Subject: kick-off, round two-wheel robot chassis

Our customer is a mail-order electronics shop that sells to schools and hobbyists. It wants a bare, round two-wheel chassis as a kit. Its buyers already own a controller board, a driver and cells, and need something that moves. Plan for 1,000 kits a year.

What it must do:
- Turn on the spot inside a 150 mm circle, so that it suits desktop mazes.
- Weigh no more than 130 g bare, to stay in the shop's cheapest parcel class.
- Carry 250 g of boards and cells on the controller's fixings.
- Run at 0.4 to 0.6 m/s on the level at 6 V with that load. Faster robots lose the line they follow.
- Draw no more than 1 A per motor at stall, which is what small drivers give.

What it must fit:
- An Arduino Uno, on M3 fixings. From the board's corner, its holes are at (14.0, 2.5), (15.3, 50.7), (66.1, 7.6) and (66.1, 35.5) mm.
- Sensors, further boards and cable ties, in many positions and without drilling.
- A customer's own optical sensor for counting wheel travel, in steps of 15 mm or finer. We do not supply the sensor.

Our scope ends at the motor terminals. Board, driver, switch, cells and wires are the customer's.

It will be used indoors on flat floors and tables, among dust and loose bare wires. A stray wire on the chassis must not cause a short circuit.

Twelve-year-olds will build it with small hand tools and no glue, and should be able to take the wheels and motors off again.

Aim for a cost of 12 euros a kit, packed. One-off tooling has its own budget. Processes and suppliers are open.

# The design

**1. What the brief loads**

The chassis should come to about 95 g. With 250 g on it, the floor carries 0.345 kg × 9.81 = 3.4 N. With the payload's centre over the outermost fixings, 24 mm to one side, one wheel carries 0.9/2 + 2.5 × (51.5 + 24)/103 = 2.3 N.

- Running: the payload's centre lies between the board's fixings, at most 28 mm from the axle. A support 55 mm away then carries 2.5 × 28/55 = 1.3 N. At a friction of 0.3 it drags with 0.4 N, and rolling adds about 0.1 N. Each motor gives 0.5 N × 21.5 mm / 2 = 5 N mm.
- Slipping: at a friction of 1, a tyre slips at 2.3 N × 21.5 mm = 49 N mm.
- Held wheel: a child's hand can stall a motor, so the hub and mounting must take full stall torque.

**2. Wheels inside the disc**

Wheels outside a round plate would catch on maze walls. I set them in notches instead. Each tyre is 43 mm across and 19 mm wide and ends 61 mm from the centre, so its outer corner lies at √(61² + 21.5²) = 64.7 mm. A 130 mm disc just covers that. The rest of the 150 mm circle is left for sensors that overhang the edge.

The motors lie on the deck, in line with each other. Slung below, they would raise the deck by 13 mm and stretch the supports from 12.5 to 25.5 mm. On top, their inner ends tuck under the controller board's edges, in space that its posts create anyway.

**3. Motor and ratio**

The common plastic-cased hobby gearmotor is cheap but weighs about 30 g. Two would bring the chassis to 135 g. The N20 metal gearmotor weighs about 10 g.

On a 43 mm tyre, 100:1 gives 220 rpm free, or π × 0.043 × 220/60 = 0.50 m/s. A 50:1 box would double that and 150:1 would give 0.33 m/s, both outside the band.

| At the wheel | Torque |
|---|---|
| Needed, running | 5 N mm |
| Rated | 30 N mm |
| Tyre slips | 49 N mm |
| Stall | 130 N mm |

The medium winding draws 0.7 A at stall.

The wheel hangs on the gearbox shaft. Its load acts 6.6 mm outside the front bush, with the rear support 5.4 mm behind, so the bush sees 2.3 × 12/5.4 = 5.1 N. Over the bush's 3 × 1.4 mm that is 1.2 MPa. Sintered bronze takes about 10, so the wheel needs no bearing.

**4. Two sliding supports**

The board's fixings straddle the axle, so with one support the robot could tip the other way. I put one at each end, 55 mm from the axle. Bought ball casters would work, but they cost more and collect hair. A moulded HDPE cup slides on its rounded tip.

If both cups touched the floor, they could lift the tyres. They therefore hang 1 mm clear with the plate level, and the robot rocks by 1 mm in 55 mm, about 1 degree. The 3 mm sheet is ordered to within 0.3 mm. The thickest lowers the cups by 0.3 mm and still leaves 0.7 mm.

**5. A plate that cannot short a wire**

Aluminium would be tougher, but a loose battery lead could short on it. Acrylic could be laser cut for less, but it is brittle. A fall from a table may crack it, and broken edges can cut a child. I choose 3 mm polycarbonate. On the line through the skids only 34 mm of width remains between openings. Even without relief from the payload, bending there is 2.3 N × 51.5 mm / (34 × 3²/6) = 2.3 MPa, and polycarbonate yields at about 60.

The sheet is routed, which needs no tool of its own and makes any number of openings in one clamping. Every feature goes straight through, and a 2 mm cutter leaves a 1 mm radius in the inner corners. The plate gets:
- a 20 mm square window for wires, which the motor tabs face
- four curved slots near the rim for sensors
- ten straight slots and 32 holes of 3 mm for boards and ties.

**6. Holding a motor that has no feet**

The gearbox face has M1.6 threads, but a wall there would have to fit in the 1.1 mm between gearbox and hub, and the screws are too small for children. An ABS saddle grips the motor can instead, and the gearbox still reaches into the wheel.

Can and gearbox are bare metal, where two loose wires could meet. A saddle only as long as its grip needs, 11.5 mm, would leave 12.5 mm of the motor's 24 mm open. It is therefore 24.2 mm long. Its front is a hood, 0.2 mm clear of the gearbox, whose corners stay within 9.6 mm of the axle. The hub leaves 10.8 mm.

- Its feet seat on the plate, so the screws tighten on a solid stack. Four small roof ribs, 0.15 mm into the can, take up play.
- Rounded channel corners stop the gearbox when a wheel is pushed on. A 0.45 mm lip between can and gearbox stops it coming out.
- A key under each foot sits in a plate notch with 0.2 mm of play. The notches' walls span 15.7 mm, so that allows 0.7 degrees of toe, and the can's 0.04 mm of play in the 15 mm channel adds 0.2. With the gearbox's own play, the 1 mm gap from tyre to plate keeps at least 0.3 mm.
- At stall, the can's flats press on roof and plate with 3 × 130/(2 × 3.3² × 13) = 1.4 MPa, which is little for ABS. This lifts the roof with 130/4.4 = 30 N, 2.2 mm off its middle. The nearer screw takes 30 × (9.1 + 2.2)/18.2 = 19 N of that, against a clamping force of about 125 N.

**7. Wheel in two materials**

A white ABS hub pushes onto the D shaft. Its bore is 0.02 mm under the shaft, in a boss slit to act as a spring collar. At stall, half of the flat carries the torque over 7.2 mm, with pressure rising to its edge: 3 × 130/(1.12² × 7.2) = 43 MPa. ABS bears about 65 MPa. When the tyre slips it is 16 MPa.

Twelve teeth face the robot for the customer's sensor. One tooth is 135/12 = 11.3 mm of travel.

The natural rubber tyre stretches over the hub's ribs, which key it without glue.

**8. Tools that only open and shut**

Each moulding is needed 2,000 times a year. With tooling budgeted apart, moulding gives the lowest cost per piece. Bracket, hub and skid suit two-plate moulds without slides, so most of their walls carry draft and nothing is undercut across the opening direction. The tyre is compression moulded round a loose core and peeled off it.

**9. Bought parts and wiring**

- Two N20 gearmotors, 6 V, 100:1.
- Four nylon M3 standoffs, 20 mm high. The brackets stand 11.5 mm above the deck, so 8.5 mm remains for the board's pins and for wires.
- Four M3 × 8 nylon screws for the standoffs, and three M3 × 6 nylon screws for the board, which the model still lacks.
- Four M2 × 8 steel screws with captive washers, and four M2 nuts.

There is no harness. The customer solders a twisted pair to each motor's tabs. An iron can burn a twelve-year-old, so the motors must come with insulated leads already soldered on and sleeves over the joints. The brief leaves wires out of our scope, so the shop must agree to these.

**10. Building it on a school desk**

1. Press both skids up into the plate until their collars seat.
2. Press two M2 nuts into each bracket, where they stay.
3. Lay a motor on the deck with its shaft toward the notch. Set the bracket over it, keys in the plate.
4. Drive its two M2 screws from below to 0.05 N m, to spare the ABS under the nuts. Repeat for the other side.
5. Hold each M3 screw up through the plate, run its standoff on and tighten it with the fingers only, as nylon threads strip.
6. Stretch the tyres over the hubs.
7. Press on the wheels, teeth first, holding the bracket between two fingers.

For service, hold the bracket and pull the wheel. Two screws then free the motor.

**11. Check against the brief**

- 150 mm circle: met, 130 mm.
- 130 g bare: met, about 95 g by estimate.
- 250 g payload: met for strength, with 2.3 of 60 MPa in the plate and 1.2 of 10 MPa in the shaft bush.
- 0.4 to 0.6 m/s: met by calculation, 0.50 free and about 0.48 loaded.
- 1 A per motor: met, 0.7 A.
- Uno fixings: met, with three screws in the bag to hold the board down on the posts. At (15.3, 50.7) a socket starts about 2.3 mm from the hole's centre and an M3 head needs 2.75 mm, so that post only supports the board.
- Sensors, boards and ties without drilling: met, with 14 slots and 32 holes.
- Travel steps of 15 mm: met, 11.3 mm.
- No short through the chassis: met on the plate, posts and M3 screws, missed under the gearboxes and at the motors' solder tabs, which stay bare until the shop agrees to leads with sleeved joints. The posts bear on the board, so they and all M3 screws are nylon, at a torque to be found by test. The M2 screws and nuts stay steel, as each touches only plastic and one wire on it closes no circuit. Each bracket covers its motor's can and gearbox above and at the sides. Below, over the notch, 4 mm of gearbox stays bare. One wire there closes no circuit, but two could meet, so the plate needs a tongue under it. At 12 mm wide, its corners would lie √(6² + 8²) = 10 mm from the axle, inside the hub's 10.8 mm. The heat at stall under the brackets must still be tested: 6 V × 0.7 A = 4.2 W warms a 10 g motor by about 1 K a second, and ABS softens near 100 °C. The test must set a longest stall, after which the customer's driver cuts the power.
- Built and taken apart by twelve-year-olds without glue: to be tested, above all the push needed for wheels and skids and the pull that frees a wheel.
- 12 euros: not costed. Slide-free moulds and plain skids serve it, but the routed plate, longer brackets and soldered leads add to it. Quotes must settle this before release.

Trade-offs, which I accept unless marked open:
- With a rise of more than 2 mm under one skid, or at the foot of a ramp over 2 degrees, the robot hangs on both skids and the tyres lose their load. With the thickest sheet, 1.4 mm or 1.5 degrees is enough.
- The gears are open to dust. The brackets shield them above and at the sides, but 4 mm stays open below, over the notch. Open: the plate's tongue must cover that, and a run in dust must be tested.
- The routed polycarbonate plate costs more than one of laser-cut acrylic.
- The cells have no seat of their own and must be tied or mounted by the customer. Open: the brief wants them on the controller's fixings, so the shop must say which holder has to fit there.

The model that follows does not have the soldered leads yet. Once the shop has agreed to them, they must be in it before we release the kit. So must the board screws and the plate's tongue.

design.py (build123d, millimetres) builds the pieces and their assembly, and ends with product, the parts list, where each made piece names the folder of its shop programs. Its other words: bodies: what moves as one, the first standing still; joins: how the copies of a body hold; joints: a tree, each at 0 in the pose drawn; couples: gears, screws, belts and cables; rolls: how it runs on the floor; cables: drawn only; order: each copy with the way it comes from, and how far; show: about six seconds of the product at work; along: threaded on before the wire is fixed; carries: the load of its use; yearly: how many are made in a year; spec: the ratings, loads, sizes and flows of such a product; drives: what moves each axis; tools: tool points with their payload.

FILE: design.py
"""Round two-wheel robot chassis: a polycarbonate disc, two N20 gearmotors under saddle brackets, two wheels, two skids and four posts for a controller board."""
from math import acos, atan2, cos, degrees, pi, radians, sin, tan

from build123d import *

DRAFT = 0.6  # degrees, on moulded walls
LEAN = tan(radians(DRAFT))
LEAD = 0.3  # lead-in chamfers

# Plate: +x is forward, the axle lies along y
PLATE_D, PLATE_T = 130, 3
WINDOW = 20  # square opening for wires
NOTCH_L, NOTCH_Y = 50, 41  # wheel notches: length, and distance from the centre
CORNER_R = 1  # left by a 2 mm cutter
HOLE_D, SLOT_W = 3, 3
GRID_HOLES = [(20, 10), (20, 20), (40, 10), (40, 20), (30, 40), (30, 50)]  # in each quarter
PAIRED_HOLES = [(-45, 15), (-25, 15), (23.5, 15)]  # left and right
SINGLE_HOLES = [(28, 20), (28, -10)]
LONG_SLOT_L, LONG_SLOT_X, LONG_SLOT_PITCH = 25, 30, 30  # six, along x
CROSS_SLOT_L, CROSS_SLOT_Y, CROSS_SLOT_XS = 20, 15, (-31.5, 33)  # four, along y
ARC_SLOT_R, ARC_SLOT_W, ARC_SLOT_FROM, ARC_SLOT_TO = 58, 4, 12.5, 48  # four, for sensors
MOTOR_SLOT_L, MOTOR_SLOT_W, MOTOR_SLOT_Y = 14, 2.5, 31  # four, under the brackets' ears
SHORT_SLOT_L, SHORT_SLOT_Y = 4.5, 19  # four, in line with them
SKID_X, SKID_HOLE_D = 55, 13

# Standoffs, on the Arduino Uno's four holes
UNO_HOLES = [(14.0, 2.5), (15.3, 50.7), (66.1, 7.6), (66.1, 35.5)]
UNO_CORNER = (-38.2, -26.6)
UNO_HOLE_D = 3.2
POSTS = [(UNO_CORNER[0] + x, UNO_CORNER[1] + y) for x, y in UNO_HOLES]
POST_H, POST_AF = 20, 5.5
POST_DEPTH = 6  # of the M3 thread in each end

# Tyre: z = 0 is its middle plane, +z points away from the robot
TYRE_D, TYRE_W, TYRE_BORE = 43, 19, 30
TYRE_CROWN, TYRE_SHOULDER_R, TYRE_MOUTH_R = 0.5, 2.3, 0.5
SEAM_W, SEAM_H = 0.5, 0.15  # ridge at the mould's parting
GROOVES, GROOVE_W, GROOVE_DEPTH = 20, 2.3, 1
GROOVE_SWAY, GROOVE_HALF_WAVE = 1.1, 9  # each groove is one full wave across the tread
TYRE_SIDEWALL, TYRE_HOLLOW_W, TYRE_HOLLOW_D = 2.9, 1.5, 37  # a hollow behind each sidewall lets it fold back off the mould's loose core and over the hub
TYRE_STRETCH = 1  # its seat is so much smaller than the hub

# Hub, in the tyre's coordinates
RIM_ID, RIM_OD = 21.6, 26.7
TOOTH_W, TOOTH_DRAFT = 3.4, 3  # twelve teeth for an optional encoder
HUB_D, HUB_W, RIM_W, HUB_FLOOR, FLANGE_T = 35, 13.4, 8.2, 1.8, 1.2
RIBS, RIB_W, RIB_L, RIB_R, RIB_BEVEL = 12, 4.2, 6, 1.4, 1  # a row each side of the flange, staggered
BOSS_D, BOSS_H, BOSS_FILLET = 7.4, 9.5, 1  # long enough to take the shaft's whole flat
SLIT_W, SLIT_REACH = 1.2, 7.5  # makes the boss a spring collar
BORE_GRIP, BORE_ENTRY, VENT_D = 0.02, 0.7, 1.6  # the D bore is so much under the shaft, across and over the flat, all along behind its lead-in
CRUSH, CRUSH_W, CRUSH_RAMP, CRUSH_LEAD, CRUSH_SPREAD = 0.08, 0.6, 1, 6, 40  # two long ribs beside the slit hold even the smallest shaft, 2.95, against the flat

# Motor bracket: z = 0 under its feet, y = 0 through the screws, +y toward the wheel
BRACKET_W, BRACKET_L, BRACKET_H, BRACKET_EDGE_R = 14.2, 15.2, 11.5, 0.3  # the length runs back from the ears' front and covers the can
HOOD_L, HOOD_PLAY = 9, 0.2  # from there forward, over the gearbox and into the hub
EAR_W, EAR_H, EAR_HOLE_D = 8.5, 3, 2.2
EAR_PITCH = 18.2  # also of the motor slots; the nuts clear a wall that is thick enough to mould
EAR_FILLET = 0.4  # where an ear meets its leg
POCKET_AF, POCKET_DEPTH = 4.1, 1.7  # for an ISO 4032 M2 nut
NUT_GRIP, NUT_RIB_D = 0.12, 0.8  # three ribs in each pocket, which the nut flattens by so much
CHANNEL_R = 2  # its corners stop the gearbox when a wheel is pressed on
CHANNEL_PLAY = 0.04  # the legs spring round a wider can
ROOF_GRIP, ROOF_RIB_L, ROOF_RIB_X, ROOF_RIB_Y = 0.15, 0.8, 2.8, 5  # with the feet seated on the plate, four short ribs under the roof stand so far into the can, and yield
KEY_W, KEY_H, KEY_R, KEY_Y, KEY_PLAY = 2.3, 2, 0.5, -2.9, 0.2  # one under each foot, in a notch of the motor slot: they set track and toe
LIP_H, LIP_L = 0.45, 7.5  # under the roof where the hood begins, between the can's shoulder and the gearbox: it stops the motor both ways

# Skid cup: z = 0 at the plate's underside; its rim lies flush with the deck
SKID_WALL, SKID_FILLET = 0.85, 0.3
SKID_STEP_Z, SKID_STEP_D = -3.5, 10  # where the inner wall steps in
SKID_CONE_Z, SKID_TIP_BORE = -6, 3.6
SKID_PLAY = 0.2  # of the neck in its hole, between the ribs
SKID_RIBS, SKID_RIB_D, SKID_GRIP = 3, 1, 0.15  # round ribs, pressed in by so much as the thin neck bows
SKID_RIB_H = 1.5  # they grip within the thinnest sheet, 2.7, and run out to the rim as a lead-in
SKID_COLLAR_D, SKID_COLLAR_T = 16, 1.2  # takes the floor's push
SKID_TIP_D, SKID_TAPER = 6, 0.1
SKID_CLEAR = 1  # over the floor, which must be flat: the tyres stay loaded with a thick sheet, and it rocks by only 1 degree each way

# N20 gearmotor: z = 0 on the faceplate, the shaft points to +z, the flats face y
MOTOR_W, MOTOR_H, GEARBOX_L, MOTOR_L = 12, 10, 9, 15
FRAME_T, FRAME_R, MIDDLE_Z = 0.8, 0.6, -5.9
PILLAR_D, PILLAR_AT = 2.2, (3.6, 3)
CAP_T, CAP_BOSS_D, CAP_BOSS_H = 1.1, 5, 1.5
CAN_NOTCH = (1.3, 1)  # width, depth: one in each flat of the can, filled by the end cap
TAB_PITCH, TAB_W, TAB_T, TAB_L, TAB_EYE = 7, 1.5, 0.3, 1.7, 0.7
SHAFT_D, SHAFT_FLAT, SHAFT_L = 3, 2.5, 9.3
FACE_HOLE_D, FACE_HOLE_PITCH = 1.6, 9  # M1.6, unused here
OUT_BUSH_D, OUT_BUSH_H, OUT_BUSH_SEAT = 3.9, 0.6, 3.6
PILLAR_SPIGOT_D, PIN_D, PIN_AT = 1.6, 0.7, (3, -2)
PILLAR_SCREW, CAN_SCREW = (1.2, 2.3, 2.4), (1.6, 2.6, 1.5)  # thread, head, length
RUN, END_FLOAT, SLEEVE_WALL = 0.04, 0.1, 0.2  # play of the running fits, across and along
MODULE, PRESSURE_ANGLE, BACKLASH = 0.15, 20, 0.015
STAGES = [(12, 35), (11, 37), (13, 35), (10, 38)]  # teeth of pinion and wheel, from the motor on: 100.37 to 1
SHIFTS = [(0.5, 0), (0.35, -0.35), (0.35, -0.35), (0.35, -0.35)]  # their profile shifts
PINION_Z = [(-8.1, -6.6), (-7.1, -3.6), (-3.7, -2.4), (-2.5, -0.9)]
WHEEL_Z = [(-7.9, -7.1), (-4.6, -3.7), (-3.4, -2.5), (-2.3, -0.9)]
CAN_WALL, CAN_FRONT, CAN_SHOULDER_R, CAN_NECK_D, CAN_NECK_H = 0.5, 0.7, 0.8, 4, 0.7
CAN_DENT = (4, 0.6, 0.15, 4)  # length, width, depth, pitch
CAN_LUG, CAP_RECESS = (1.1, 1.2), (1.5, 2.2)  # reach and width of the can's two lugs, and of the end cap's recesses that they are folded into
CAP_SKIRT, CAP_WALL, CAP_HOLE_D, CAP_HOLE_AT = 2, 0.6, 1.1, (3.8, 3)
ROTOR_SHAFT_D, MOTOR_BUSH_D, MOTOR_BUSH_L = 1, 2.8, 1.4
MAGNET_ID, MAGNET_ARC, MAGNET_Z = 8.2, 100, (-19.8, -10.8)
POLES, CORE_D, CORE_HUB_D, CORE_STEM, CORE_SHOE, CORE_GAP, CORE_Z = 3, 7.8, 2.4, 1.2, 0.6, 1.2, (-18.5, -12)
COIL_BUILD, COIL_FROM, COIL_TO = 0.9, 1.2, 2.9
COMMUTATOR_D, COMMUTATOR_FLANGE, COMMUTATOR_GAP, COMMUTATOR_Z = 1.5, (3.6, 0.5), 0.12, (-22.8, -19.7)
BRUSH_T, BRUSH_W, BRUSH_Z, BRUSH_PAST, BRUSH_PRESS = 0.1, 1, -22.2, 1, 0.03

# Fasteners
M2_NUT = (2, 4, 1.6)  # ISO 4032: thread, flats, height
# The M2 screws are JIS B 1188 pan heads, sold with both washers captive. They are done up to 0.05 N m, to spare the ABS under the nuts. The M3 screws are nylon, without washers.
M2_SCREW, M3_SCREW = (2, 0.4, 3.5, 1.3, 8), (3, 0.5, 5.5, 2, 8)  # thread, pitch, head, its height, length
M2_WASHERS = ((5, 0.3), (4, 0.5))  # outside and thickness of the plain washer, then of the spring washer

# Where things lie
TRACK = 103
AXLE_Z = TYRE_D / 2
DECK_Z = AXLE_Z - MOTOR_H / 2
UNDER_Z = DECK_Z - PLATE_T
FACE_Y = 45  # the gearboxes' faceplates
EAR_Y = FACE_Y - GEARBOX_L - EAR_W / 2 + (MOTOR_H - CHANNEL_R) * LEAN  # the channel's corners touch the gearbox
SHAFT_STOP_Z = FACE_Y + SHAFT_L - TRACK / 2  # the shoulder in the hub's bore, which keeps the tyre 1 mm off the plate
LEG_X = (MOTOR_W + CHANNEL_PLAY) / 2 + MOTOR_H / 2 * LEAN  # the inside of a bracket's leg, at its foot
CAN_END_Z = -GEARBOX_L - MOTOR_L + CAP_T
MESH_ANGLE = degrees(atan2(PIN_AT[1], PIN_AT[0]))

UP, DOWN = (Align.CENTER, Align.CENTER, Align.MIN), (Align.CENTER, Align.CENTER, Align.MAX)
SIDES = (1, -1)


def both_ways(x, y):
    return [(x, y), (-x, -y)]


def span(ends):
    return ends[1] - ends[0]


def quarters(x, y):
    return [(a * x, b * y) for a in SIDES for b in SIDES]


SPARE_HOLES = [at for hole in GRID_HOLES for at in quarters(*hole)] + [(x, side * y) for x, y in PAIRED_HOLES for side in SIDES] + SINGLE_HOLES
LONG_SLOTS = [(side * LONG_SLOT_X, row * LONG_SLOT_PITCH) for side in SIDES for row in (-1, 0, 1)]
CROSS_SLOTS = [(x, side * CROSS_SLOT_Y) for x in CROSS_SLOT_XS for side in SIDES]
MOTOR_SLOTS, SHORT_SLOTS = quarters(EAR_PITCH / 2, MOTOR_SLOT_Y), quarters(EAR_PITCH / 2, SHORT_SLOT_Y)
KEY_NOTCHES = quarters((LEG_X + EAR_PITCH / 2) / 2, EAR_Y + KEY_Y)
ARC_SLOTS = [ARC_SLOT_FROM, 180 - ARC_SLOT_TO, 180 + ARC_SLOT_FROM, 360 - ARC_SLOT_TO]  # the angles where they start
SKIDS = both_ways(SKID_X, 0)


def make_plate():
    with BuildPart() as plate:
        with BuildSketch() as outline:
            Circle(PLATE_D / 2)
            with Locations(both_ways(0, NOTCH_Y + PLATE_D / 4)):
                Rectangle(NOTCH_L, PLATE_D / 2, mode=Mode.SUBTRACT)
            Rectangle(WINDOW, WINDOW, mode=Mode.SUBTRACT)
            fillet([v for v in outline.vertices() if abs(v.X) < NOTCH_L], CORNER_R)
        extrude(amount=PLATE_T)
        with BuildSketch():  # slots
            with Locations(LONG_SLOTS):
                SlotOverall(LONG_SLOT_L, SLOT_W)
            with Locations(CROSS_SLOTS):
                SlotOverall(CROSS_SLOT_L, SLOT_W, rotation=90)
            with Locations(MOTOR_SLOTS):
                SlotOverall(MOTOR_SLOT_L, MOTOR_SLOT_W, rotation=90)
            with Locations(KEY_NOTCHES):  # under the brackets' legs
                SlotCenterToCenter(EAR_PITCH / 2 - LEG_X - KEY_PLAY, KEY_W + KEY_PLAY)
            with Locations(SHORT_SLOTS):
                SlotOverall(SHORT_SLOT_L, MOTOR_SLOT_W, rotation=90)
            for start in ARC_SLOTS:
                with BuildLine(mode=Mode.PRIVATE):
                    path = CenterArc((0, 0), ARC_SLOT_R, start, ARC_SLOT_TO - ARC_SLOT_FROM)
                SlotArc(path, ARC_SLOT_W)
        extrude(amount=PLATE_T, mode=Mode.SUBTRACT)
        for d, places in ((HOLE_D, SPARE_HOLES), (UNO_HOLE_D, POSTS), (SKID_HOLE_D, SKIDS)):
            with Locations(places):
                Hole(d / 2)
    return plate.part


def make_bracket():
    saddle_y, floor, ears = (EAR_W - BRACKET_L) / 2, EAR_H - POCKET_DEPTH, both_ways(EAR_PITCH / 2, 0)
    front = EAR_W / 2 - (MOTOR_H - CHANNEL_R) * LEAN  # where the channel ends and the gearbox begins
    key_x = (LEG_X + KEY_PLAY / 2, (EAR_PITCH + MOTOR_SLOT_W - KEY_PLAY) / 2)
    with BuildPart() as bracket:
        with BuildSketch():  # ears
            SlotCenterToCenter(EAR_PITCH, EAR_W)
        extrude(amount=EAR_H, taper=DRAFT)
        with BuildSketch():  # saddle, with its hood toward the wheel
            with Locations((0, saddle_y + HOOD_L / 2)):
                Rectangle(BRACKET_W, BRACKET_L + HOOD_L)
        extrude(amount=BRACKET_H, taper=DRAFT)
        fillet(bracket.edges().group_by(Axis.Z)[-1], BRACKET_EDGE_R)
        fillet(bracket.edges().filter_by(Axis.Y).filter_by_position(Axis.Z, EAR_H - LEAD, EAR_H + LEAD).sort_by(SortBy.LENGTH)[-2:], EAR_FILLET)
        with BuildSketch(Plane.XZ.offset(-EAR_W / 2)) as channel:  # for the 12 x 10 N20 can
            head = LEG_X - MOTOR_H * LEAN
            Polygon((-LEG_X, 0), (LEG_X, 0), (head, MOTOR_H), (-head, MOTOR_H), align=None)
            fillet(channel.vertices().group_by(Axis.Y)[-1], CHANNEL_R)
        extrude(amount=BRACKET_L, mode=Mode.SUBTRACT)
        with BuildSketch(Plane.XZ.offset(-EAR_W / 2 - HOOD_L)):  # inside of the hood, clear of the square gearbox
            hood_x, hood_z = MOTOR_W / 2 + HOOD_PLAY, MOTOR_H + HOOD_PLAY
            Polygon((-hood_x - hood_z * LEAN, 0), (hood_x + hood_z * LEAN, 0), (hood_x, hood_z), (-hood_x, hood_z), align=None)
        extrude(amount=EAR_W / 2 + HOOD_L - front, mode=Mode.SUBTRACT)
        with BuildSketch(Plane.YZ):  # lip
            Polygon((front, MOTOR_H), (front - LIP_H, MOTOR_H), (front, MOTOR_H - LIP_H), align=None)
        extrude(amount=LIP_L / 2, both=True)
        with BuildSketch(*[Plane.XZ.offset(side * ROOF_RIB_Y - saddle_y) for side in SIDES]):  # roof ribs, drawn as moulded
            with Locations([(side * ROOF_RIB_X, MOTOR_H) for side in SIDES]):
                RegularPolygon(ROOF_GRIP, 4)
        extrude(amount=ROOF_RIB_L / 2, both=True)
        for side in SIDES:  # nut pockets: straight, then flaring away from the leg as a lead-in
            for z, flare in ((floor, 0), (EAR_H - LEAD, 0), (EAR_H + EAR_FILLET, LEAD), (BRACKET_H, LEAD)):
                with BuildSketch(Plane.XY.offset(z)):
                    with Locations((side * (EAR_PITCH / 2 + flare), 0)):
                        RegularPolygon(POCKET_AF / 2 + flare, 6, major_radius=False, rotation=30)
            loft(ruled=True, mode=Mode.SUBTRACT)
            with Locations((side * EAR_PITCH / 2, 0, floor)):  # ribs on every second flat, drawn as moulded
                with PolarLocations((M2_NUT[1] + NUT_RIB_D) / 2 - NUT_GRIP, 3, 90 - 90 * side):
                    Cylinder(NUT_RIB_D / 2, POCKET_DEPTH / 2, align=UP)
                    with Locations((0, 0, POCKET_DEPTH / 2)):
                        Cone(NUT_RIB_D / 2, NUT_RIB_D / 4, POCKET_DEPTH / 2 - LEAD, align=UP)
        with BuildSketch():  # keys
            with Locations([(side * sum(key_x) / 2, KEY_Y) for side in SIDES]):
                RectangleRounded(span(key_x), KEY_W, KEY_R)
        extrude(amount=-KEY_H)
        chamfer(bracket.edges().group_by(Axis.Z)[0], LEAD)
        with Locations(ears):
            Cylinder(EAR_HOLE_D / 2, EAR_H, align=UP, mode=Mode.SUBTRACT)
            Cone(EAR_HOLE_D / 2 + LEAD, EAR_HOLE_D / 2, LEAD, align=UP, mode=Mode.SUBTRACT)
    return bracket.part


def hub_rim(outside):
    """The hub's flange with its two rows of ribs, solid to the axis: the shape that the tyre grips."""
    r, ring, z, flange = outside / 2, RIM_OD / 2, RIM_W / 2, FLANGE_T / 2
    lean = z * LEAN
    with BuildPart() as rim:
        for side, stagger in ((1, 180 / RIBS), (-1, 0)):
            with BuildSketch(Plane.XY.offset(side * flange)):
                with PolarLocations(r - 2 * lean - RIB_L / 2, RIBS, stagger):
                    RectangleRounded(RIB_L, RIB_W, RIB_R)
            extrude(amount=side * (z - flange), taper=DRAFT)
        with BuildSketch(Plane.XZ):  # bevels that lead the tyre on
            for side in SIDES:
                Polygon(*[(TYRE_BORE / 2, side * z), (r, side * (z - RIB_BEVEL)), (r, side * z)][::side], align=None)
        revolve(axis=Axis.Z, mode=Mode.SUBTRACT)
        with BuildSketch(Plane.XZ):  # ring and flange
            Polygon((0, -z), (ring, -z), (ring + lean, -flange), (r, -flange), (r - lean / 2, flange), (ring + lean, flange), (ring, z), (0, z), align=None)
        revolve(axis=Axis.Z)
    return rim.part


def make_hub():
    z, lean = RIM_W / 2, RIM_W * LEAN
    bore, flat, mouth, rim = SHAFT_D - BORE_GRIP, SHAFT_FLAT - SHAFT_D / 2 - BORE_GRIP / 2, z - BOSS_H, hub_rim(HUB_D)
    with BuildPart() as hub:
        add(rim)
        with BuildSketch(Plane.XY.offset(z)):  # outer face
            Circle(RIM_OD / 2)
        extrude(amount=HUB_FLOOR, taper=TOOTH_DRAFT)
        with BuildSketch(Plane.XZ) as room:  # room for the gearbox
            Polygon((0, -z), (RIM_ID / 2, -z), (RIM_ID / 2 - lean, z), (0, z), align=None)
            fillet(room.vertices().group_by(Axis.Y)[-1].sort_by(Axis.X)[-1], BOSS_FILLET)
        revolve(axis=Axis.Z, mode=Mode.SUBTRACT)
        with BuildSketch(Plane.XY.offset(z)):  # boss
            Circle(BOSS_D / 2 + lean)
        extrude(amount=-BOSS_H, taper=DRAFT)
        fillet(hub.edges(Select.LAST).filter_by(GeomType.CIRCLE).sort_by(Axis.Z)[-1], BOSS_FILLET)
        with BuildSketch(Plane.XY.offset(-z)):  # encoder teeth
            with PolarLocations((RIM_ID + RIM_OD) / 4, RIBS):
                Rectangle((RIM_OD - RIM_ID) / 2 - 2 * lean, TOOTH_W)
        extrude(amount=-(HUB_W - RIM_W - HUB_FLOOR), taper=TOOTH_DRAFT)
        with BuildSketch(Plane.XY.offset(mouth + BORE_ENTRY)) as bore_section:  # D bore for the N20's 3 mm shaft, 2.5 over the flat, drawn as moulded
            Circle(bore / 2)
            with Locations((0, flat)):
                Rectangle(bore, bore, align=(Align.CENTER, Align.MIN), mode=Mode.SUBTRACT)
        extrude(amount=SHAFT_STOP_Z - mouth - BORE_ENTRY, mode=Mode.SUBTRACT)
        with BuildSketch(Plane.XY.offset(mouth)):  # lead-in, which also clocks the flat
            offset(bore_section.sketch_local, LEAD, kind=Kind.INTERSECTION)
        with BuildSketch(Plane.XY.offset(mouth + BORE_ENTRY)):
            add(bore_section.sketch_local)
        loft(mode=Mode.SUBTRACT)
        with BuildSketch(Plane.XY.offset(mouth + BORE_ENTRY + CRUSH_RAMP)) as crush_ribs:  # drawn as moulded
            for side in SIDES:
                with PolarLocations(bore / 2 - CRUSH + CRUSH_W / 2, 1, side * CRUSH_SPREAD - 90):
                    RegularPolygon(CRUSH_W / 2, 4)
        extrude(amount=SHAFT_STOP_Z - mouth - BORE_ENTRY - CRUSH_RAMP)
        extrude(crush_ribs.sketch, -CRUSH_RAMP, taper=CRUSH_LEAD)
        with BuildSketch(Plane.XY.offset(SHAFT_STOP_Z)):  # vent through the shoulder
            Circle(VENT_D / 2)
        extrude(amount=z + HUB_FLOOR - SHAFT_STOP_Z, taper=DRAFT, mode=Mode.SUBTRACT)
        with BuildSketch(Plane.XY.offset(mouth)):  # slit, opposite the flat
            with Locations((0, -SLIT_REACH / 2)):
                Rectangle(SLIT_W, SLIT_REACH)
        extrude(amount=BOSS_H + HUB_FLOOR, taper=DRAFT, mode=Mode.SUBTRACT)
    return hub.part


def tyre_round(sunk):
    """The tyre's outer form, solid to the axis, with its crown sunk by so much."""
    r, z = TYRE_D / 2 - SEAM_H - sunk, TYRE_W / 2 + sunk / 2
    with BuildPart() as body:
        with BuildSketch(Plane.XZ) as section:
            with BuildLine():
                for side in SIDES:
                    Line((r + SEAM_H, 0), (r, side * SEAM_W / 2))
                    TangentArc((r, side * SEAM_W / 2), (r - TYRE_CROWN, side * z), tangent=(0, side))
                Polyline((r - TYRE_CROWN, z), (0, z), (0, -z), (r - TYRE_CROWN, -z))
            make_face()
            fillet([v for v in section.vertices() if v.X > 0 and abs(v.Y) > SEAM_W], TYRE_SHOULDER_R)
        revolve(axis=Axis.Z)
    return body.part


def tread_groove():
    """One S-shaped groove, on the +x side of the tyre."""
    floor = tyre_round(GROOVE_DEPTH)
    with BuildPart() as groove:
        with BuildSketch(Plane.YZ.offset(TYRE_D / 2 + GROOVE_DEPTH)):
            with BuildLine():
                ends = {}
                for edge in SIDES:
                    for side in SIDES:
                        y = edge * GROOVE_W / 2
                        bow = ThreePointArc((y, 0), (y + side * GROOVE_SWAY, side * GROOVE_HALF_WAVE / 2), (y, side * GROOVE_HALF_WAVE))
                        ends[edge, side] = Line(bow @ 1, bow @ 1 + (bow % 1) * TYRE_SHOULDER_R) @ 1
                for side in SIDES:
                    Line(ends[1, side], ends[-1, side])
            make_face()
        extrude(amount=-(TYRE_D - TYRE_BORE) / 2)
        add(floor, mode=Mode.SUBTRACT)
    return groove.part


def make_tyre():
    carcass, groove, seat = tyre_round(0), tread_groove(), hub_rim(HUB_D - TYRE_STRETCH)
    with BuildPart() as tyre:
        add(carcass)
        Hole(TYRE_BORE / 2)
        fillet(tyre.edges().filter_by(GeomType.CIRCLE).filter_by(lambda e: abs(e.radius - TYRE_BORE / 2) < 0.01), TYRE_MOUTH_R)
        with PolarLocations(0, GROOVES):
            add(groove, mode=Mode.SUBTRACT)
        with BuildSketch(Plane.XZ):  # hollows behind the sidewalls
            with Locations([(TYRE_BORE / 2, side * (TYRE_W / 2 - TYRE_SIDEWALL - TYRE_HOLLOW_W / 2)) for side in SIDES]):
                RectangleRounded(TYRE_HOLLOW_D - TYRE_BORE, TYRE_HOLLOW_W, TYRE_MOUTH_R)
        revolve(axis=Axis.Z, mode=Mode.SUBTRACT)
        add(seat, mode=Mode.SUBTRACT)  # pockets that key it to the hub's ribs, and a groove for its flange
    return tyre.part


def make_skid():
    seat, tip, bore = (SKID_HOLE_D - SKID_PLAY) / 2, SKID_TIP_D / 2, SKID_TIP_BORE / 2
    ball_z, rib = SKID_CLEAR - UNDER_Z + tip, SKID_RIB_D / 2
    step = (seat - SKID_WALL - (PLATE_T - SKID_STEP_Z) * LEAN, SKID_STEP_Z)
    neck, armpit = (tip + SKID_TAPER, SKID_CONE_Z - SKID_WALL / 2), (seat, -SKID_COLLAR_T)
    with BuildPart() as skid:
        with BuildSketch(Plane.XZ) as section:
            with BuildLine():
                Polyline((tip, ball_z), neck, (seat - SKID_TAPER, SKID_STEP_Z - SKID_WALL / 2), armpit,  # outside
                         (SKID_COLLAR_D / 2, -SKID_COLLAR_T), (SKID_COLLAR_D / 2, 0), (seat, 0),  # collar
                         (seat, PLATE_T - LEAD), (seat - LEAD / 2, PLATE_T),  # neck with its lead-in
                         (seat - SKID_WALL, PLATE_T), step, (SKID_STEP_D / 2, SKID_STEP_Z), (bore + SKID_TAPER, SKID_CONE_Z), (bore, ball_z))  # inside
                CenterArc((0, ball_z), bore, 0, -90)
                CenterArc((0, ball_z), tip, 0, -90)
                Line((0, ball_z - bore), (0, ball_z - tip))
            make_face()
            fillet([section.vertices().sort_by_distance((*corner, 0))[0] for corner in (step, neck, armpit)], SKID_FILLET)
        revolve(axis=Axis.Z)
        with PolarLocations(SKID_HOLE_D / 2 + SKID_GRIP - rib, SKID_RIBS, 90):  # ribs, drawn as moulded
            Cylinder(rib, SKID_RIB_H, align=UP)
            with Locations((0, 0, SKID_RIB_H)):
                Cone(rib, rib - LEAD, PLATE_T - LEAD - SKID_RIB_H, align=UP)
    return skid.part


# Bought: the gearmotor's parts, all in the unit's coordinates

def spur(teeth, shift, turn):
    """Involute outline, with the middle of a tooth at turn degrees."""
    pitch, angle = MODULE * teeth / 2, radians(PRESSURE_ANGLE)
    base, tip, root = pitch * cos(angle), pitch + MODULE * (0.95 + shift), pitch - MODULE * (1.25 - shift)
    involute = lambda a: tan(a) - a
    half = lambda r: (pi / 2 + 2 * shift * tan(angle) - BACKLASH / MODULE) / teeth + involute(angle) - involute(acos(min(base / r, 1)))
    point = lambda r, a: (r * cos(a), r * sin(a))
    with BuildSketch(mode=Mode.PRIVATE) as outline:
        with BuildLine():
            for k in range(teeth):
                middle = radians(turn) + 2 * pi * k / teeth
                rise, fall = ([point(r, middle + side * half(r)) for r in (root, (max(root, base) + tip) / 2, tip)] for side in (-1, 1))
                ThreePointArc(*rise)
                Line(rise[2], fall[2])
                ThreePointArc(*fall)
                Line(fall[0], point(root, middle + 2 * pi / teeth - half(root)))
        make_face()
    return outline.sketch


# Each pinion points a tooth, and each wheel a gap, at its mate; all four meshes lie on the line through the two pins.
MESH_TURN = [MESH_ANGLE, MESH_ANGLE + 180, MESH_ANGLE + 180, MESH_ANGLE]


def pinion(stage):
    return Pos(0, 0, PINION_Z[stage][0]) * spur(STAGES[stage][0], SHIFTS[stage][0], MESH_TURN[stage])


def gear_wheel(stage):
    teeth = STAGES[stage][1]
    return Pos(0, 0, WHEEL_Z[stage][0]) * spur(teeth, SHIFTS[stage][1], MESH_TURN[stage] + 180 + 180 / teeth)


def make_cluster(stage, pin, first_z, last_z):
    """The wheel of one stage with the pinion of the next, on a sleeve that sets its end float."""
    with BuildPart() as cluster:
        extrude(gear_wheel(stage), span(WHEEL_Z[stage]), dir=(0, 0, 1))
        extrude(pinion(stage + 1), span(PINION_Z[stage + 1]), dir=(0, 0, 1))
        with Locations((0, 0, first_z)):
            Cylinder(pin / 2 + SLEEVE_WALL, last_z - first_z, align=UP)
        Hole((pin + RUN) / 2, GEARBOX_L)
    return cluster.part


def make_first_cluster():
    return make_cluster(0, PIN_D, -GEARBOX_L + FRAME_T + END_FLOAT, -FRAME_T - END_FLOAT)


def make_second_cluster():
    return make_cluster(1, ROTOR_SHAFT_D, MIDDLE_Z + FRAME_T + END_FLOAT, PINION_Z[2][1])


def make_third_cluster():
    return make_cluster(2, PIN_D, MIDDLE_Z + FRAME_T + END_FLOAT, PINION_Z[3][1])


def make_output_shaft():
    gear_top = WHEEL_Z[3][1]
    with BuildPart() as shaft:
        with Locations((0, 0, gear_top)):
            Cylinder(SHAFT_D / 2, SHAFT_L - gear_top, align=UP)
            Cylinder(ROTOR_SHAFT_D / 2, gear_top - MIDDLE_Z, align=DOWN)  # journal for the second cluster and the middle plate
        chamfer(shaft.edges().sort_by(Axis.Z)[-1], LEAD)
        with Locations((0, SHAFT_FLAT - SHAFT_D / 2, OUT_BUSH_H + LEAD)):
            Box(SHAFT_D, SHAFT_D, SHAFT_L, align=(Align.CENTER, Align.MIN, Align.MIN), mode=Mode.SUBTRACT)
        extrude(gear_wheel(3), span(WHEEL_Z[3]), dir=(0, 0, 1))
    return shaft.part


def make_frame_plate(z, holes, countersunk=None):
    """One of the three brass plates, from z up. holes: (diameter, places); countersunk: (screw, places)."""
    with BuildPart() as frame:
        with BuildSketch(Plane.XY.offset(z)):
            RectangleRounded(MOTOR_W, MOTOR_H, FRAME_R)
        extrude(amount=FRAME_T)
        for d, places in holes:
            with Locations(places):
                Hole(d / 2, 2 * GEARBOX_L)
        if countersunk:
            (thread, head, _), places = countersunk
            with Locations([(x, y, z + FRAME_T) for x, y in places]):
                CounterSinkHole(thread / 2, head / 2, FRAME_T, counter_sink_angle=90)
    return frame.part


CENTRE, PINS, PILLARS, FACE_HOLES = [(0, 0)], both_ways(*PIN_AT), both_ways(*PILLAR_AT), both_ways(FACE_HOLE_PITCH / 2, 0)


def make_faceplate():
    return make_frame_plate(-FRAME_T, [(OUT_BUSH_SEAT, CENTRE), (PIN_D, PINS), (FACE_HOLE_D, FACE_HOLES)], (PILLAR_SCREW, PILLARS))


def make_middle_plate():
    passage = MODULE * (STAGES[1][0] + 5)  # for the first cluster's long pinion
    return make_frame_plate(MIDDLE_Z, [(ROTOR_SHAFT_D + RUN, CENTRE), (passage, PINS[:1]), (PIN_D, PINS[1:]), (PILLAR_D, PILLARS)])


def make_rear_plate():
    return make_frame_plate(-GEARBOX_L, [(CAN_NECK_D, CENTRE), (PIN_D, PINS), (PILLAR_SPIGOT_D, PILLARS)], (CAN_SCREW, FACE_HOLES))


def make_pillar():
    with BuildPart() as pillar:
        with Locations((0, 0, -FRAME_T)):
            Cylinder(PILLAR_D / 2, GEARBOX_L - 2 * FRAME_T, align=DOWN)
            Cylinder(PILLAR_SPIGOT_D / 2, GEARBOX_L - FRAME_T, align=DOWN)
            Cylinder(PILLAR_SCREW[0] / 2, PILLAR_SCREW[2], align=DOWN, mode=Mode.SUBTRACT)
    return pillar.part


def make_gear_pin():
    with BuildPart() as pin:
        Cylinder(PIN_D / 2, GEARBOX_L, align=DOWN)
    return pin.part


def make_bush(outside, inside, length, flange=None):
    with BuildPart() as bush:
        Cylinder(outside / 2, length, align=DOWN)
        if flange:
            Cylinder(flange[0] / 2, flange[1], align=UP)
        Hole((inside + RUN) / 2)
    return bush.part


def make_output_bush():
    return make_bush(OUT_BUSH_SEAT, SHAFT_D, FRAME_T, (OUT_BUSH_D, OUT_BUSH_H))


def make_motor_bush():
    return make_bush(MOTOR_BUSH_D, ROTOR_SHAFT_D, MOTOR_BUSH_L)


def cross_recess(across, depth):
    with BuildPart(mode=Mode.PRIVATE) as recess:
        Cone(across / 6, across / 2, depth, align=DOWN)
        with BuildSketch():
            Rectangle(across, across / 4)
            Rectangle(across / 4, across)
        extrude(amount=-depth, mode=Mode.INTERSECT)
    return recess.part


def make_countersunk_screw(thread, head, length):
    recess = cross_recess(0.65 * head, 0.25 * head)
    with BuildPart() as screw:
        Cone(thread / 2, head / 2, (head - thread) / 2, align=DOWN)
        Cylinder(thread / 2, length, align=DOWN)
        add(recess, mode=Mode.SUBTRACT)
    return screw.part


def can_outline(inset, z):
    """12 mm round and 10 mm over the flats, less inset all round, at z."""
    with BuildSketch(Plane.XY.offset(z), mode=Mode.PRIVATE) as outline:
        Circle(MOTOR_W / 2 - inset)
        Rectangle(MOTOR_W, MOTOR_H - 2 * inset, mode=Mode.INTERSECT)
    return outline.sketch


def make_can():
    length, width, depth, pitch = CAN_DENT
    with BuildPart() as can:
        extrude(can_outline(0, CAN_END_Z), MOTOR_L - CAP_T)
        fillet(can.edges().group_by(Axis.Z)[-1], CAN_SHOULDER_R)
        extrude(can_outline(CAN_WALL, CAN_END_Z), MOTOR_L - CAP_T - CAN_FRONT, mode=Mode.SUBTRACT)
        with Locations((0, 0, -GEARBOX_L)):
            Cylinder(CAN_NECK_D / 2, CAN_NECK_H, align=UP)
            Hole(MOTOR_BUSH_D / 2, 2 * CAN_FRONT)
            with Locations(FACE_HOLES):
                Cylinder(CAN_SCREW[0] / 2, CAN_FRONT, align=DOWN, mode=Mode.SUBTRACT)
        with Locations((0, 0, CAN_END_Z)):  # notches that key the end cap
            Box(2 * MOTOR_H, *CAN_NOTCH, rotation=(0, 0, 90), align=UP, mode=Mode.SUBTRACT)
        with BuildSketch(Plane.XY.offset(CAN_END_Z)):  # lugs
            with Locations(both_ways(MOTOR_W / 2, 0)):
                Rectangle(2 * CAN_LUG[0], CAN_LUG[1])
            Circle(MOTOR_W / 2, mode=Mode.INTERSECT)
        extrude(amount=-CAP_T)
        extrude(can_outline(CAN_WALL, CAN_END_Z), CAN_WALL - CAP_T, mode=Mode.SUBTRACT)
        with Locations([(x, y, sum(MAGNET_Z) / 2) for x, y in quarters(pitch / 2, MOTOR_H / 2)]):  # dents between the magnets
            Box(width, 2 * depth, length, mode=Mode.SUBTRACT)
    return can.part


def make_magnet():
    reach = MOTOR_W * tan(radians(MAGNET_ARC / 2))
    with BuildPart() as magnet:
        with BuildSketch(Plane.XY.offset(MAGNET_Z[0])):
            Circle(MOTOR_W / 2 - CAN_WALL)
            Circle(MAGNET_ID / 2, mode=Mode.SUBTRACT)
            Polygon((0, 0), (MOTOR_W, -reach), (MOTOR_W, reach), align=None, mode=Mode.INTERSECT)
        extrude(amount=span(MAGNET_Z))
    return magnet.part


def make_end_cap():
    back = CAN_END_Z - CAP_T
    with BuildPart() as cap:
        extrude(can_outline(0, back), CAP_T)
        with Locations([(x, y, back) for x, y in both_ways(MOTOR_W / 2, 0)]):  # recesses for the can's lugs
            Box(2 * CAP_RECESS[0], CAP_RECESS[1], CAP_T, align=UP, mode=Mode.SUBTRACT)
        extrude(can_outline(CAN_WALL, CAN_END_Z), CAN_WALL - CAP_T)
        with Locations((0, 0, CAN_END_Z)):  # keys for the can's notches
            Box(MOTOR_H, *CAN_NOTCH, rotation=(0, 0, 90), align=UP)
        extrude(can_outline(CAN_WALL, CAN_END_Z), CAP_SKIRT)
        extrude(can_outline(CAN_WALL + CAP_WALL, CAN_END_Z), CAP_SKIRT, mode=Mode.SUBTRACT)
        with Locations((0, 0, back)):
            Cylinder(CAP_BOSS_D / 2, CAP_BOSS_H, align=DOWN)
            Cylinder(MOTOR_BUSH_D / 2, CAP_BOSS_H, align=DOWN, mode=Mode.SUBTRACT)
            Hole(ROTOR_SHAFT_D, 2 * CAP_T)
            with Locations(quarters(*CAP_HOLE_AT)[:3]):
                Cylinder(CAP_HOLE_D / 2, CAP_T / 2, align=UP, mode=Mode.SUBTRACT)
            with Locations(both_ways(TAB_PITCH / 2, 0)):
                Box(TAB_T, TAB_W, 2 * CAP_T, mode=Mode.SUBTRACT)
    return cap.part


def make_brush():
    """Solder tab and leaf brush in one."""
    tip = CAN_END_Z - CAP_T - TAB_L
    with BuildPart() as brush:
        with BuildSketch(Plane.YZ.offset(TAB_PITCH / 2)) as tab:
            with Locations((0, tip)):
                Rectangle(TAB_W, BRUSH_Z + BRUSH_W - tip, align=(Align.CENTER, Align.MIN))
            fillet(tab.vertices().group_by(Axis.Y)[0], TAB_W / 3)
            with Locations((0, tip + TAB_W / 2)):
                Circle(TAB_EYE / 2, mode=Mode.SUBTRACT)
        extrude(amount=TAB_T / 2, both=True)
        with Locations((-BRUSH_PAST, COMMUTATOR_D / 2 - BRUSH_PRESS, BRUSH_Z)):
            Box(BRUSH_PAST + (TAB_PITCH + TAB_T) / 2, BRUSH_T, BRUSH_W, align=Align.MIN)
    return brush.part


def make_rotor_shaft():
    with BuildPart() as shaft:
        with Locations((0, 0, PINION_Z[0][1])):
            Cylinder(ROTOR_SHAFT_D / 2, PINION_Z[0][1] + GEARBOX_L + MOTOR_L + MOTOR_BUSH_L, align=DOWN)
        with Locations((0, 0, -GEARBOX_L - CAN_FRONT - END_FLOAT)):  # thrust sleeve
            Cylinder(ROTOR_SHAFT_D / 2 + SLEEVE_WALL, -GEARBOX_L - CAN_FRONT - END_FLOAT - CORE_Z[1], align=DOWN)
    return shaft.part


def make_motor_pinion():
    with BuildPart() as gear:
        extrude(pinion(0), span(PINION_Z[0]), dir=(0, 0, 1))
        Hole(ROTOR_SHAFT_D / 2, GEARBOX_L)
    return gear.part


def make_armature():
    with BuildPart() as core:
        with BuildSketch(Plane.XY.offset(CORE_Z[0])):
            Circle(CORE_D / 2)
            Circle(CORE_D / 2 - CORE_SHOE, mode=Mode.SUBTRACT)
            with PolarLocations(CORE_D / 2, POLES, 180 / POLES):
                Rectangle(4 * CORE_SHOE, CORE_GAP, mode=Mode.SUBTRACT)
            with PolarLocations(0, POLES):
                Rectangle((CORE_D - CORE_SHOE) / 2, CORE_STEM, align=(Align.MIN, Align.CENTER))
            Circle(CORE_HUB_D / 2)
            Circle(ROTOR_SHAFT_D / 2, mode=Mode.SUBTRACT)
        extrude(amount=span(CORE_Z))
    return core.part


def make_coil():
    stack = span(CORE_Z)
    with BuildPart() as coil:
        with BuildSketch(Plane.YZ.offset(COIL_FROM)):
            with Locations((0, sum(CORE_Z) / 2)):
                RectangleRounded(CORE_STEM + 2 * COIL_BUILD, stack + 2 * COIL_BUILD, COIL_BUILD)
                Rectangle(CORE_STEM, stack, mode=Mode.SUBTRACT)
        extrude(amount=COIL_TO - COIL_FROM)
    return coil.part


def make_commutator():
    z0, z1 = COMMUTATOR_Z
    with BuildPart() as commutator:
        with Locations((0, 0, z0)):
            Cylinder(COMMUTATOR_D / 2, CORE_Z[0] - z0, align=UP)
            with PolarLocations(COMMUTATOR_D / 2, POLES, 180 / POLES):
                Box(2 * COMMUTATOR_GAP, COMMUTATOR_GAP, z1 - z0, align=UP, mode=Mode.SUBTRACT)
        with Locations((0, 0, CORE_Z[0] - COIL_BUILD)):  # risers, where the coils' ends are soldered
            Cylinder(COMMUTATOR_FLANGE[0] / 2, COMMUTATOR_FLANGE[1], align=DOWN)
        Hole(ROTOR_SHAFT_D / 2, 2 * MOTOR_L)
    return commutator.part


# Bought: standoffs and fasteners

def make_hexagon(across, height):
    with BuildPart(mode=Mode.PRIVATE) as hexagon:
        Cylinder(0.59 * across, height, align=UP)
        chamfer(hexagon.edges().filter_by(GeomType.CIRCLE), 0.08 * across)
        with BuildSketch():
            RegularPolygon(across / 2, 6, major_radius=False)
        extrude(amount=height, mode=Mode.INTERSECT)
    return hexagon.part


def make_standoff():
    thread, pitch = M3_SCREW[:2]
    hexagon = make_hexagon(POST_AF, POST_H)
    with BuildPart() as standoff:
        add(hexagon)
        with Locations(Pos(0, 0, POST_H), Rot(180, 0, 0)):
            CounterSinkHole(thread / 2, (thread + pitch) / 2, POST_DEPTH, counter_sink_angle=90)
    return standoff.part


def make_nut(thread, across, height):
    hexagon = make_hexagon(across, height)
    with BuildPart() as nut:
        add(hexagon)
        Hole(thread / 2)
    return nut.part


def shank(screw, washers):
    """The length of a screw that stands out of its washers."""
    return screw[-1] - sum(thickness for _, thickness in washers)


def make_washer_screw(sizes, washers):
    """Pan head screw with any captive washers, as tightened: z = 0 where it bears."""
    thread, pitch, head, height, _ = sizes
    recess, z = cross_recess(0.55 * head, 0.7 * height), 0
    with BuildPart() as screw:
        Cylinder(thread / 2, shank(sizes, washers), align=DOWN)
        chamfer(screw.edges().sort_by(Axis.Z)[0], 0.6 * pitch)
        for outside, thickness in (*washers, (head, height)):
            with Locations((0, 0, z)):
                Cylinder(outside / 2, thickness, align=UP)
            z += thickness
        fillet(screw.edges().sort_by(Axis.Z)[-1], 0.55 * height)
        with Locations((0, 0, z)):
            add(recess, mode=Mode.SUBTRACT)
    return screw.part


def under_plate(place):
    """On the plate's underside, with z pointing down."""
    return Location((*place, UNDER_Z), (180, 0, 0))


def on_axle(side, y):
    """Along the axle on the left (1) or right (-1), y from the middle: z points outward and y up."""
    return Plane((0, side * y, AXLE_Z), x_dir=(-side, 0, 0), z_dir=(0, side, 0)).location


MOTORS = [on_axle(side, FACE_Y) for side in SIDES]
WHEELS = [on_axle(side, TRACK / 2) for side in SIDES]
EARS = [(x, side * EAR_Y) for side in SIDES for x in (-EAR_PITCH / 2, EAR_PITCH / 2)]
HALF_TURNS, THIRD_TURNS = (0, 180), (0, 120, 240)
MOTOR_BUSH_ZS = (-GEARBOX_L + CAN_NECK_H, -GEARBOX_L - MOTOR_L)

if __name__ == "__main__":
    plate, bracket, hub, tyre, skid = make_plate(), make_bracket(), make_hub(), make_tyre(), make_skid()
    standoff, m2_nut = make_standoff(), make_nut(*M2_NUT)
    m2_screw, m3_screw = make_washer_screw(M2_SCREW, M2_WASHERS), make_washer_screw(M3_SCREW, ())
    can, magnet, end_cap, brush, motor_bush = make_can(), make_magnet(), make_end_cap(), make_brush(), make_motor_bush()
    rotor_shaft, armature, coil, commutator, motor_pinion = make_rotor_shaft(), make_armature(), make_coil(), make_commutator(), make_motor_pinion()
    rear_plate, middle_plate, faceplate, pillar, gear_pin = make_rear_plate(), make_middle_plate(), make_faceplate(), make_pillar(), make_gear_pin()
    pillar_screw, can_screw, output_bush = make_countersunk_screw(*PILLAR_SCREW), make_countersunk_screw(*CAN_SCREW), make_output_bush()
    first, second, third, output_shaft = make_first_cluster(), make_second_cluster(), make_third_cluster(), make_output_shaft()
    assembly = Compound(children=[
        Location((0, 0, UNDER_Z)) * plate,  # Plate-1
        *[Location((x, y, UNDER_Z)) * skid for x, y in SKIDS],  # Skid
        *[Location((x, y, DECK_Z)) * standoff for x, y in POSTS],  # Standoff
        *[under_plate(at) * m3_screw for at in POSTS],  # Standoff screw
        *[Location((0, side * EAR_Y, DECK_Z), (0, 0, 90 - 90 * side)) * bracket for side in SIDES],  # Motor bracket
        *[Location((x, y, DECK_Z + EAR_H - POCKET_DEPTH), (0, 0, 30)) * m2_nut for x, y in EARS],  # Bracket nut
        *[under_plate(at) * m2_screw for at in EARS],  # Bracket screw
        *[at * hub for at in WHEELS],  # Hub
        *[at * tyre for at in WHEELS],  # Tyre
        *[at * can for at in MOTORS],  # Motor can
        *[at * Rot(0, 0, turn) * magnet for at in MOTORS for turn in HALF_TURNS],  # Motor magnet
        *[at * end_cap for at in MOTORS],  # Motor end cap
        *[at * Rot(0, 0, turn) * brush for at in MOTORS for turn in HALF_TURNS],  # Brush terminal
        *[at * Pos(0, 0, z) * motor_bush for at in MOTORS for z in MOTOR_BUSH_ZS],  # Motor bush
        *[at * rotor_shaft for at in MOTORS],  # Rotor shaft
        *[at * armature for at in MOTORS],  # Armature core
        *[at * Rot(0, 0, turn) * coil for at in MOTORS for turn in THIRD_TURNS],  # Armature coil
        *[at * commutator for at in MOTORS],  # Commutator
        *[at * motor_pinion for at in MOTORS],  # Motor pinion
        *[at * rear_plate for at in MOTORS],  # Gearbox rear plate
        *[at * middle_plate for at in MOTORS],  # Gearbox middle plate
        *[at * faceplate for at in MOTORS],  # Gearbox faceplate
        *[at * Pos(x, y) * pillar for at in MOTORS for x, y in PILLARS],  # Gearbox pillar
        *[at * Pos(x, y) * pillar_screw for at in MOTORS for x, y in PILLARS],  # Pillar screw
        *[at * Pos(x, y, FRAME_T - GEARBOX_L) * can_screw for at in MOTORS for x, y in FACE_HOLES],  # Can screw
        *[at * Pos(x, y) * gear_pin for at in MOTORS for x, y in PINS],  # Gear pin
        *[at * output_bush for at in MOTORS],  # Output bush
        *[at * Pos(*PINS[0]) * first for at in MOTORS],  # First cluster gear
        *[at * second for at in MOTORS],  # Second cluster gear
        *[at * Pos(*PINS[1]) * third for at in MOTORS],  # Third cluster gear
        *[at * output_shaft for at in MOTORS],  # Output shaft
    ])

GEARMOTOR = "micro metal gear motor N20 with 100:1 spur gearbox, 6 V, 220 rpm, 0.7 A at stall"
FREE_RPM, RATED_NM, STALL_NM = 220, 0.03, 0.13  # at the output shaft
PAYLOAD_KG = 0.25  # board, driver and cells
# The unit's parts: body, copies in one unit, material, finish, grams
GEARMOTOR_PARTS = {
    "Motor can": ("chassis", 1, "steel", "zinc steel", 2.4),
    "Motor magnet": ("chassis", 2, "bonded magnet", "dark grey plastic", 0.6),
    "Motor end cap": ("chassis", 1, "PA6", "black plastic", 0.2),
    "Brush terminal": ("chassis", 2, "phosphor bronze", "tin", 0.02),
    "Motor bush": ("chassis", 2, "sintered bronze", "bronze", 0.05),
    "Gearbox rear plate": ("chassis", 1, "brass", "brass", 0.66),
    "Gearbox middle plate": ("chassis", 1, "brass", "brass", 0.72),
    "Gearbox faceplate": ("chassis", 1, "brass", "brass", 0.68),
    "Gearbox pillar": ("chassis", 2, "brass", "brass", 0.23),
    "Pillar screw": ("chassis", 2, "steel", "zinc steel", 0.03),
    "Can screw": ("chassis", 2, "steel", "zinc steel", 0.03),
    "Gear pin": ("chassis", 2, "steel", "steel", 0.03),
    "Output bush": ("chassis", 1, "sintered bronze", "bronze", 0.04),
    "Rotor shaft": ("rotor", 1, "steel", "steel", 0.13),
    "Armature core": ("rotor", 1, "electrical steel", "dark grey steel", 1.1),
    "Armature coil": ("rotor", 3, "copper", "copper", 0.17),
    "Commutator": ("rotor", 1, "copper", "copper", 0.05),
    "Motor pinion": ("rotor", 1, "brass", "brass", 0.03),
    "First cluster gear": ("first gear", 1, "brass", "brass", 0.21),
    "Second cluster gear": ("second gear", 1, "steel", "steel", 0.19),
    "Third cluster gear": ("third gear", 1, "steel", "steel", 0.17),
    "Output shaft": ("wheel", 1, "steel", "steel", 0.8),
}
DRIVE_SIDES = [(1, "left", 1), (2, "right", -1)]  # copy number, name, side
# The train from the motor on: body, toothed piece, and where its axis lies in the unit
TRAIN = [("rotor", "Motor pinion", (0, 0)), ("first gear", "First cluster gear", PINS[0]), ("second gear", "Second cluster gear", (0, 0)),
         ("third gear", "Third cluster gear", PINS[1]), ("wheel", "Output shaft", (0, 0))]


def unit_copies(n, body=None):
    """The copies of gearmotor n, or those of one of its bodies."""
    return [f"{name}-{(n - 1) * count + k + 1}" for name, (of, count, *_) in GEARMOTOR_PARTS.items() if body in (None, of) for k in range(count)]


def four(name):
    return [f"{name}-{k}" for k in range(1, 5)]


def pair(name, n):
    """The two copies at the ears of bracket n."""
    return four(name)[2 * n - 2:2 * n]


def washer_screw(sizes, washers, grams):
    thread, pitch, *_, length = sizes
    return {"bought": f"pan head screw M{thread} x {length} with captive spring washer and plain washer, JIS B 1188", "material": "steel", "finish": "zinc steel", "grams": grams,
            "threads": [{"male": True, "d": thread, "pitch": pitch, "from": [0, 0, 0], "to": [0, 0, -shank(sizes, washers)]}]}


product = {
    "name": "Round two-wheel robot chassis",
    "yearly": 1000,
    "pieces": {
        "Plate": {"folder": "plate", "material": "polycarbonate", "finish": "black plastic"},
        "Motor bracket": {"folder": "motor_bracket", "material": "ABS", "finish": "white plastic"},
        "Hub": {"folder": "hub", "material": "ABS", "finish": "white plastic"},
        "Tyre": {"folder": "tyre", "material": "rubber NR", "finish": "black rubber"},
        "Skid": {"folder": "skid", "material": "HDPE", "finish": "#c4c2c8 plastic"},
        "Standoff": {"bought": "hexagon standoff M3 x 20, female-female, 5.5 across flats, nylon", "material": "PA6", "finish": "white plastic", "grams": 0.5,
                     "threads": [{"male": False, "d": 3, "pitch": 0.5, "from": [0, 0, 0], "to": [0, 0, POST_DEPTH]},
                                 {"male": False, "d": 3, "pitch": 0.5, "from": [0, 0, POST_H], "to": [0, 0, POST_H - POST_DEPTH]}]},
        "Standoff screw": {**washer_screw(M3_SCREW, (), 0.1), "bought": "pan head screw M3 x 8, nylon", "material": "PA6", "finish": "white plastic"},
        "Bracket nut": {"bought": "ISO4032 M2"},
        "Bracket screw": washer_screw(M2_SCREW, M2_WASHERS, 0.3),
        **{name: {"bought": GEARMOTOR, "material": material, "finish": finish, "grams": grams} for name, (_, _, material, finish, grams) in GEARMOTOR_PARTS.items()},
    },
    "bodies": {
        "chassis": ["Plate-1"],
        **{f"{hand} {body}": unit_copies(n, body) + ([f"Hub-{n}", f"Tyre-{n}"] if body == "wheel" else []) for n, hand, _ in DRIVE_SIDES for body, *_ in TRAIN},
    },
    # Each motor is keyed in its bracket, whose two screws clamp it between roof and plate; a saddle has no join of its own
    "joins": [join for n, *_ in DRIVE_SIDES for join in (
        [f"Skid-{n}", "Plate-1", "press"],  # on its three ribs, up to the collar
        *[[nut, f"Motor bracket-{n}", "press"] for nut in pair("Bracket nut", n)],
        [f"Hub-{n}", f"Output shaft-{n}", "press"],
        [f"Tyre-{n}", f"Hub-{n}", "press"])],  # the tyre is stretched on and keyed by the ribs
    "joints": [{"name": f"{hand} {body}", "type": "hinge", "on": "chassis", "moves": f"{hand} {body}", "axis": [0, 1, 0],
                "at": list((MOTORS[n - 1] * Pos(x, y, -GEARBOX_L / 2)).position)} for n, hand, _ in DRIVE_SIDES for body, _, (x, y) in TRAIN[::-1]],
    "couples": [{"follows": f"{hand} {TRAIN[k][0]}", "drive": f"{hand} {TRAIN[k + 1][0]}", "ratio": -STAGES[k][1] / STAGES[k][0],
                 "between": [f"{TRAIN[k][1]}-{n}", f"{TRAIN[k + 1][1]}-{n}"]} for n, hand, _ in DRIVE_SIDES for k in (3, 2, 1, 0)],
    "drives": [{"joint": f"{hand} wheel", "by": [f"Motor can-{n}", f"Armature core-{n}"], "rated": RATED_NM, "peak": STALL_NM, "speed": 6 * FREE_RPM, "brake": False}
               for n, hand, _ in DRIVE_SIDES],
    "rolls": {"along": [1, 0, 0], "wheels": [[f"{hand} wheel", f"Tyre-{n}"] for n, hand, _ in DRIVE_SIDES]},  # it also steers and spins, by unequal wheel speeds
    "tools": [{"on": "Plate-1", "at": [0, 0, DECK_Z + POST_H], "payload_kg": PAYLOAD_KG}],
    "carries": [{"on": four("Standoff"), "newtons": 10 * PAYLOAD_KG}],
    # Supply: 6 V, 0.7 A a motor at stall, from the buyer's dual bridge on the standoffs. The kit has no board, cell, switch, sensor or wire:
    # its circuits end at the solder tabs, Brush terminal-1 and -2 (left motor) and -3 and -4 (right motor), which face the centre opening.
    "cables": [],
    "order": [
        {"put": ["Plate-1"]},
        {"put": ["Skid-1", "Skid-2"], "from": [0, 0, -1], "travel": 10},
        *[step for n, hand, _ in DRIVE_SIDES for step in (
            {"group": f"{hand} bracket", "steps": [{"put": [f"Motor bracket-{n}"]}, {"put": pair("Bracket nut", n), "from": [0, 0, 1], "travel": 15}]},
            {"put": unit_copies(n), "from": [0, 0, 1], "travel": 20},
            {"put": [f"@{hand} bracket"], "from": [0, 0, 1], "travel": 20},
            {"put": pair("Bracket screw", n), "from": [0, 0, -1], "travel": 15})],
        # Each screw is held up through the plate on the driver, and is the pilot for its standoff
        *[step for screw, standoff in zip(four("Standoff screw"), four("Standoff")) for step in (
            {"put": [screw], "from": [0, 0, -1], "travel": 15},
            {"put": [standoff], "from": [0, 0, 1], "travel": 15})],
        *[step for n, hand, side in DRIVE_SIDES for step in (
            {"group": f"{hand} wheel", "steps": [{"put": [f"Hub-{n}"]}, {"put": [f"Tyre-{n}"], "from": [0, side, 0], "travel": 20}]},
            {"put": [f"@{hand} wheel"], "from": [0, side, 0], "travel": 30})],
    ],
    "show": [{"move": {"roll": 300}, "seconds": 2}, {"move": {"roll": -150}, "seconds": 2.5}, {"move": {"roll": 0}, "seconds": 1.5}],
    "spec": {"size": [PLATE_D, TRACK + TYRE_W, TYRE_D], "volts": 6,
             "loads": [{"joint": f"{hand} wheel", "newton_metres": STALL_NM} for _, hand, _ in DRIVE_SIDES],
             "grams": 95},
}
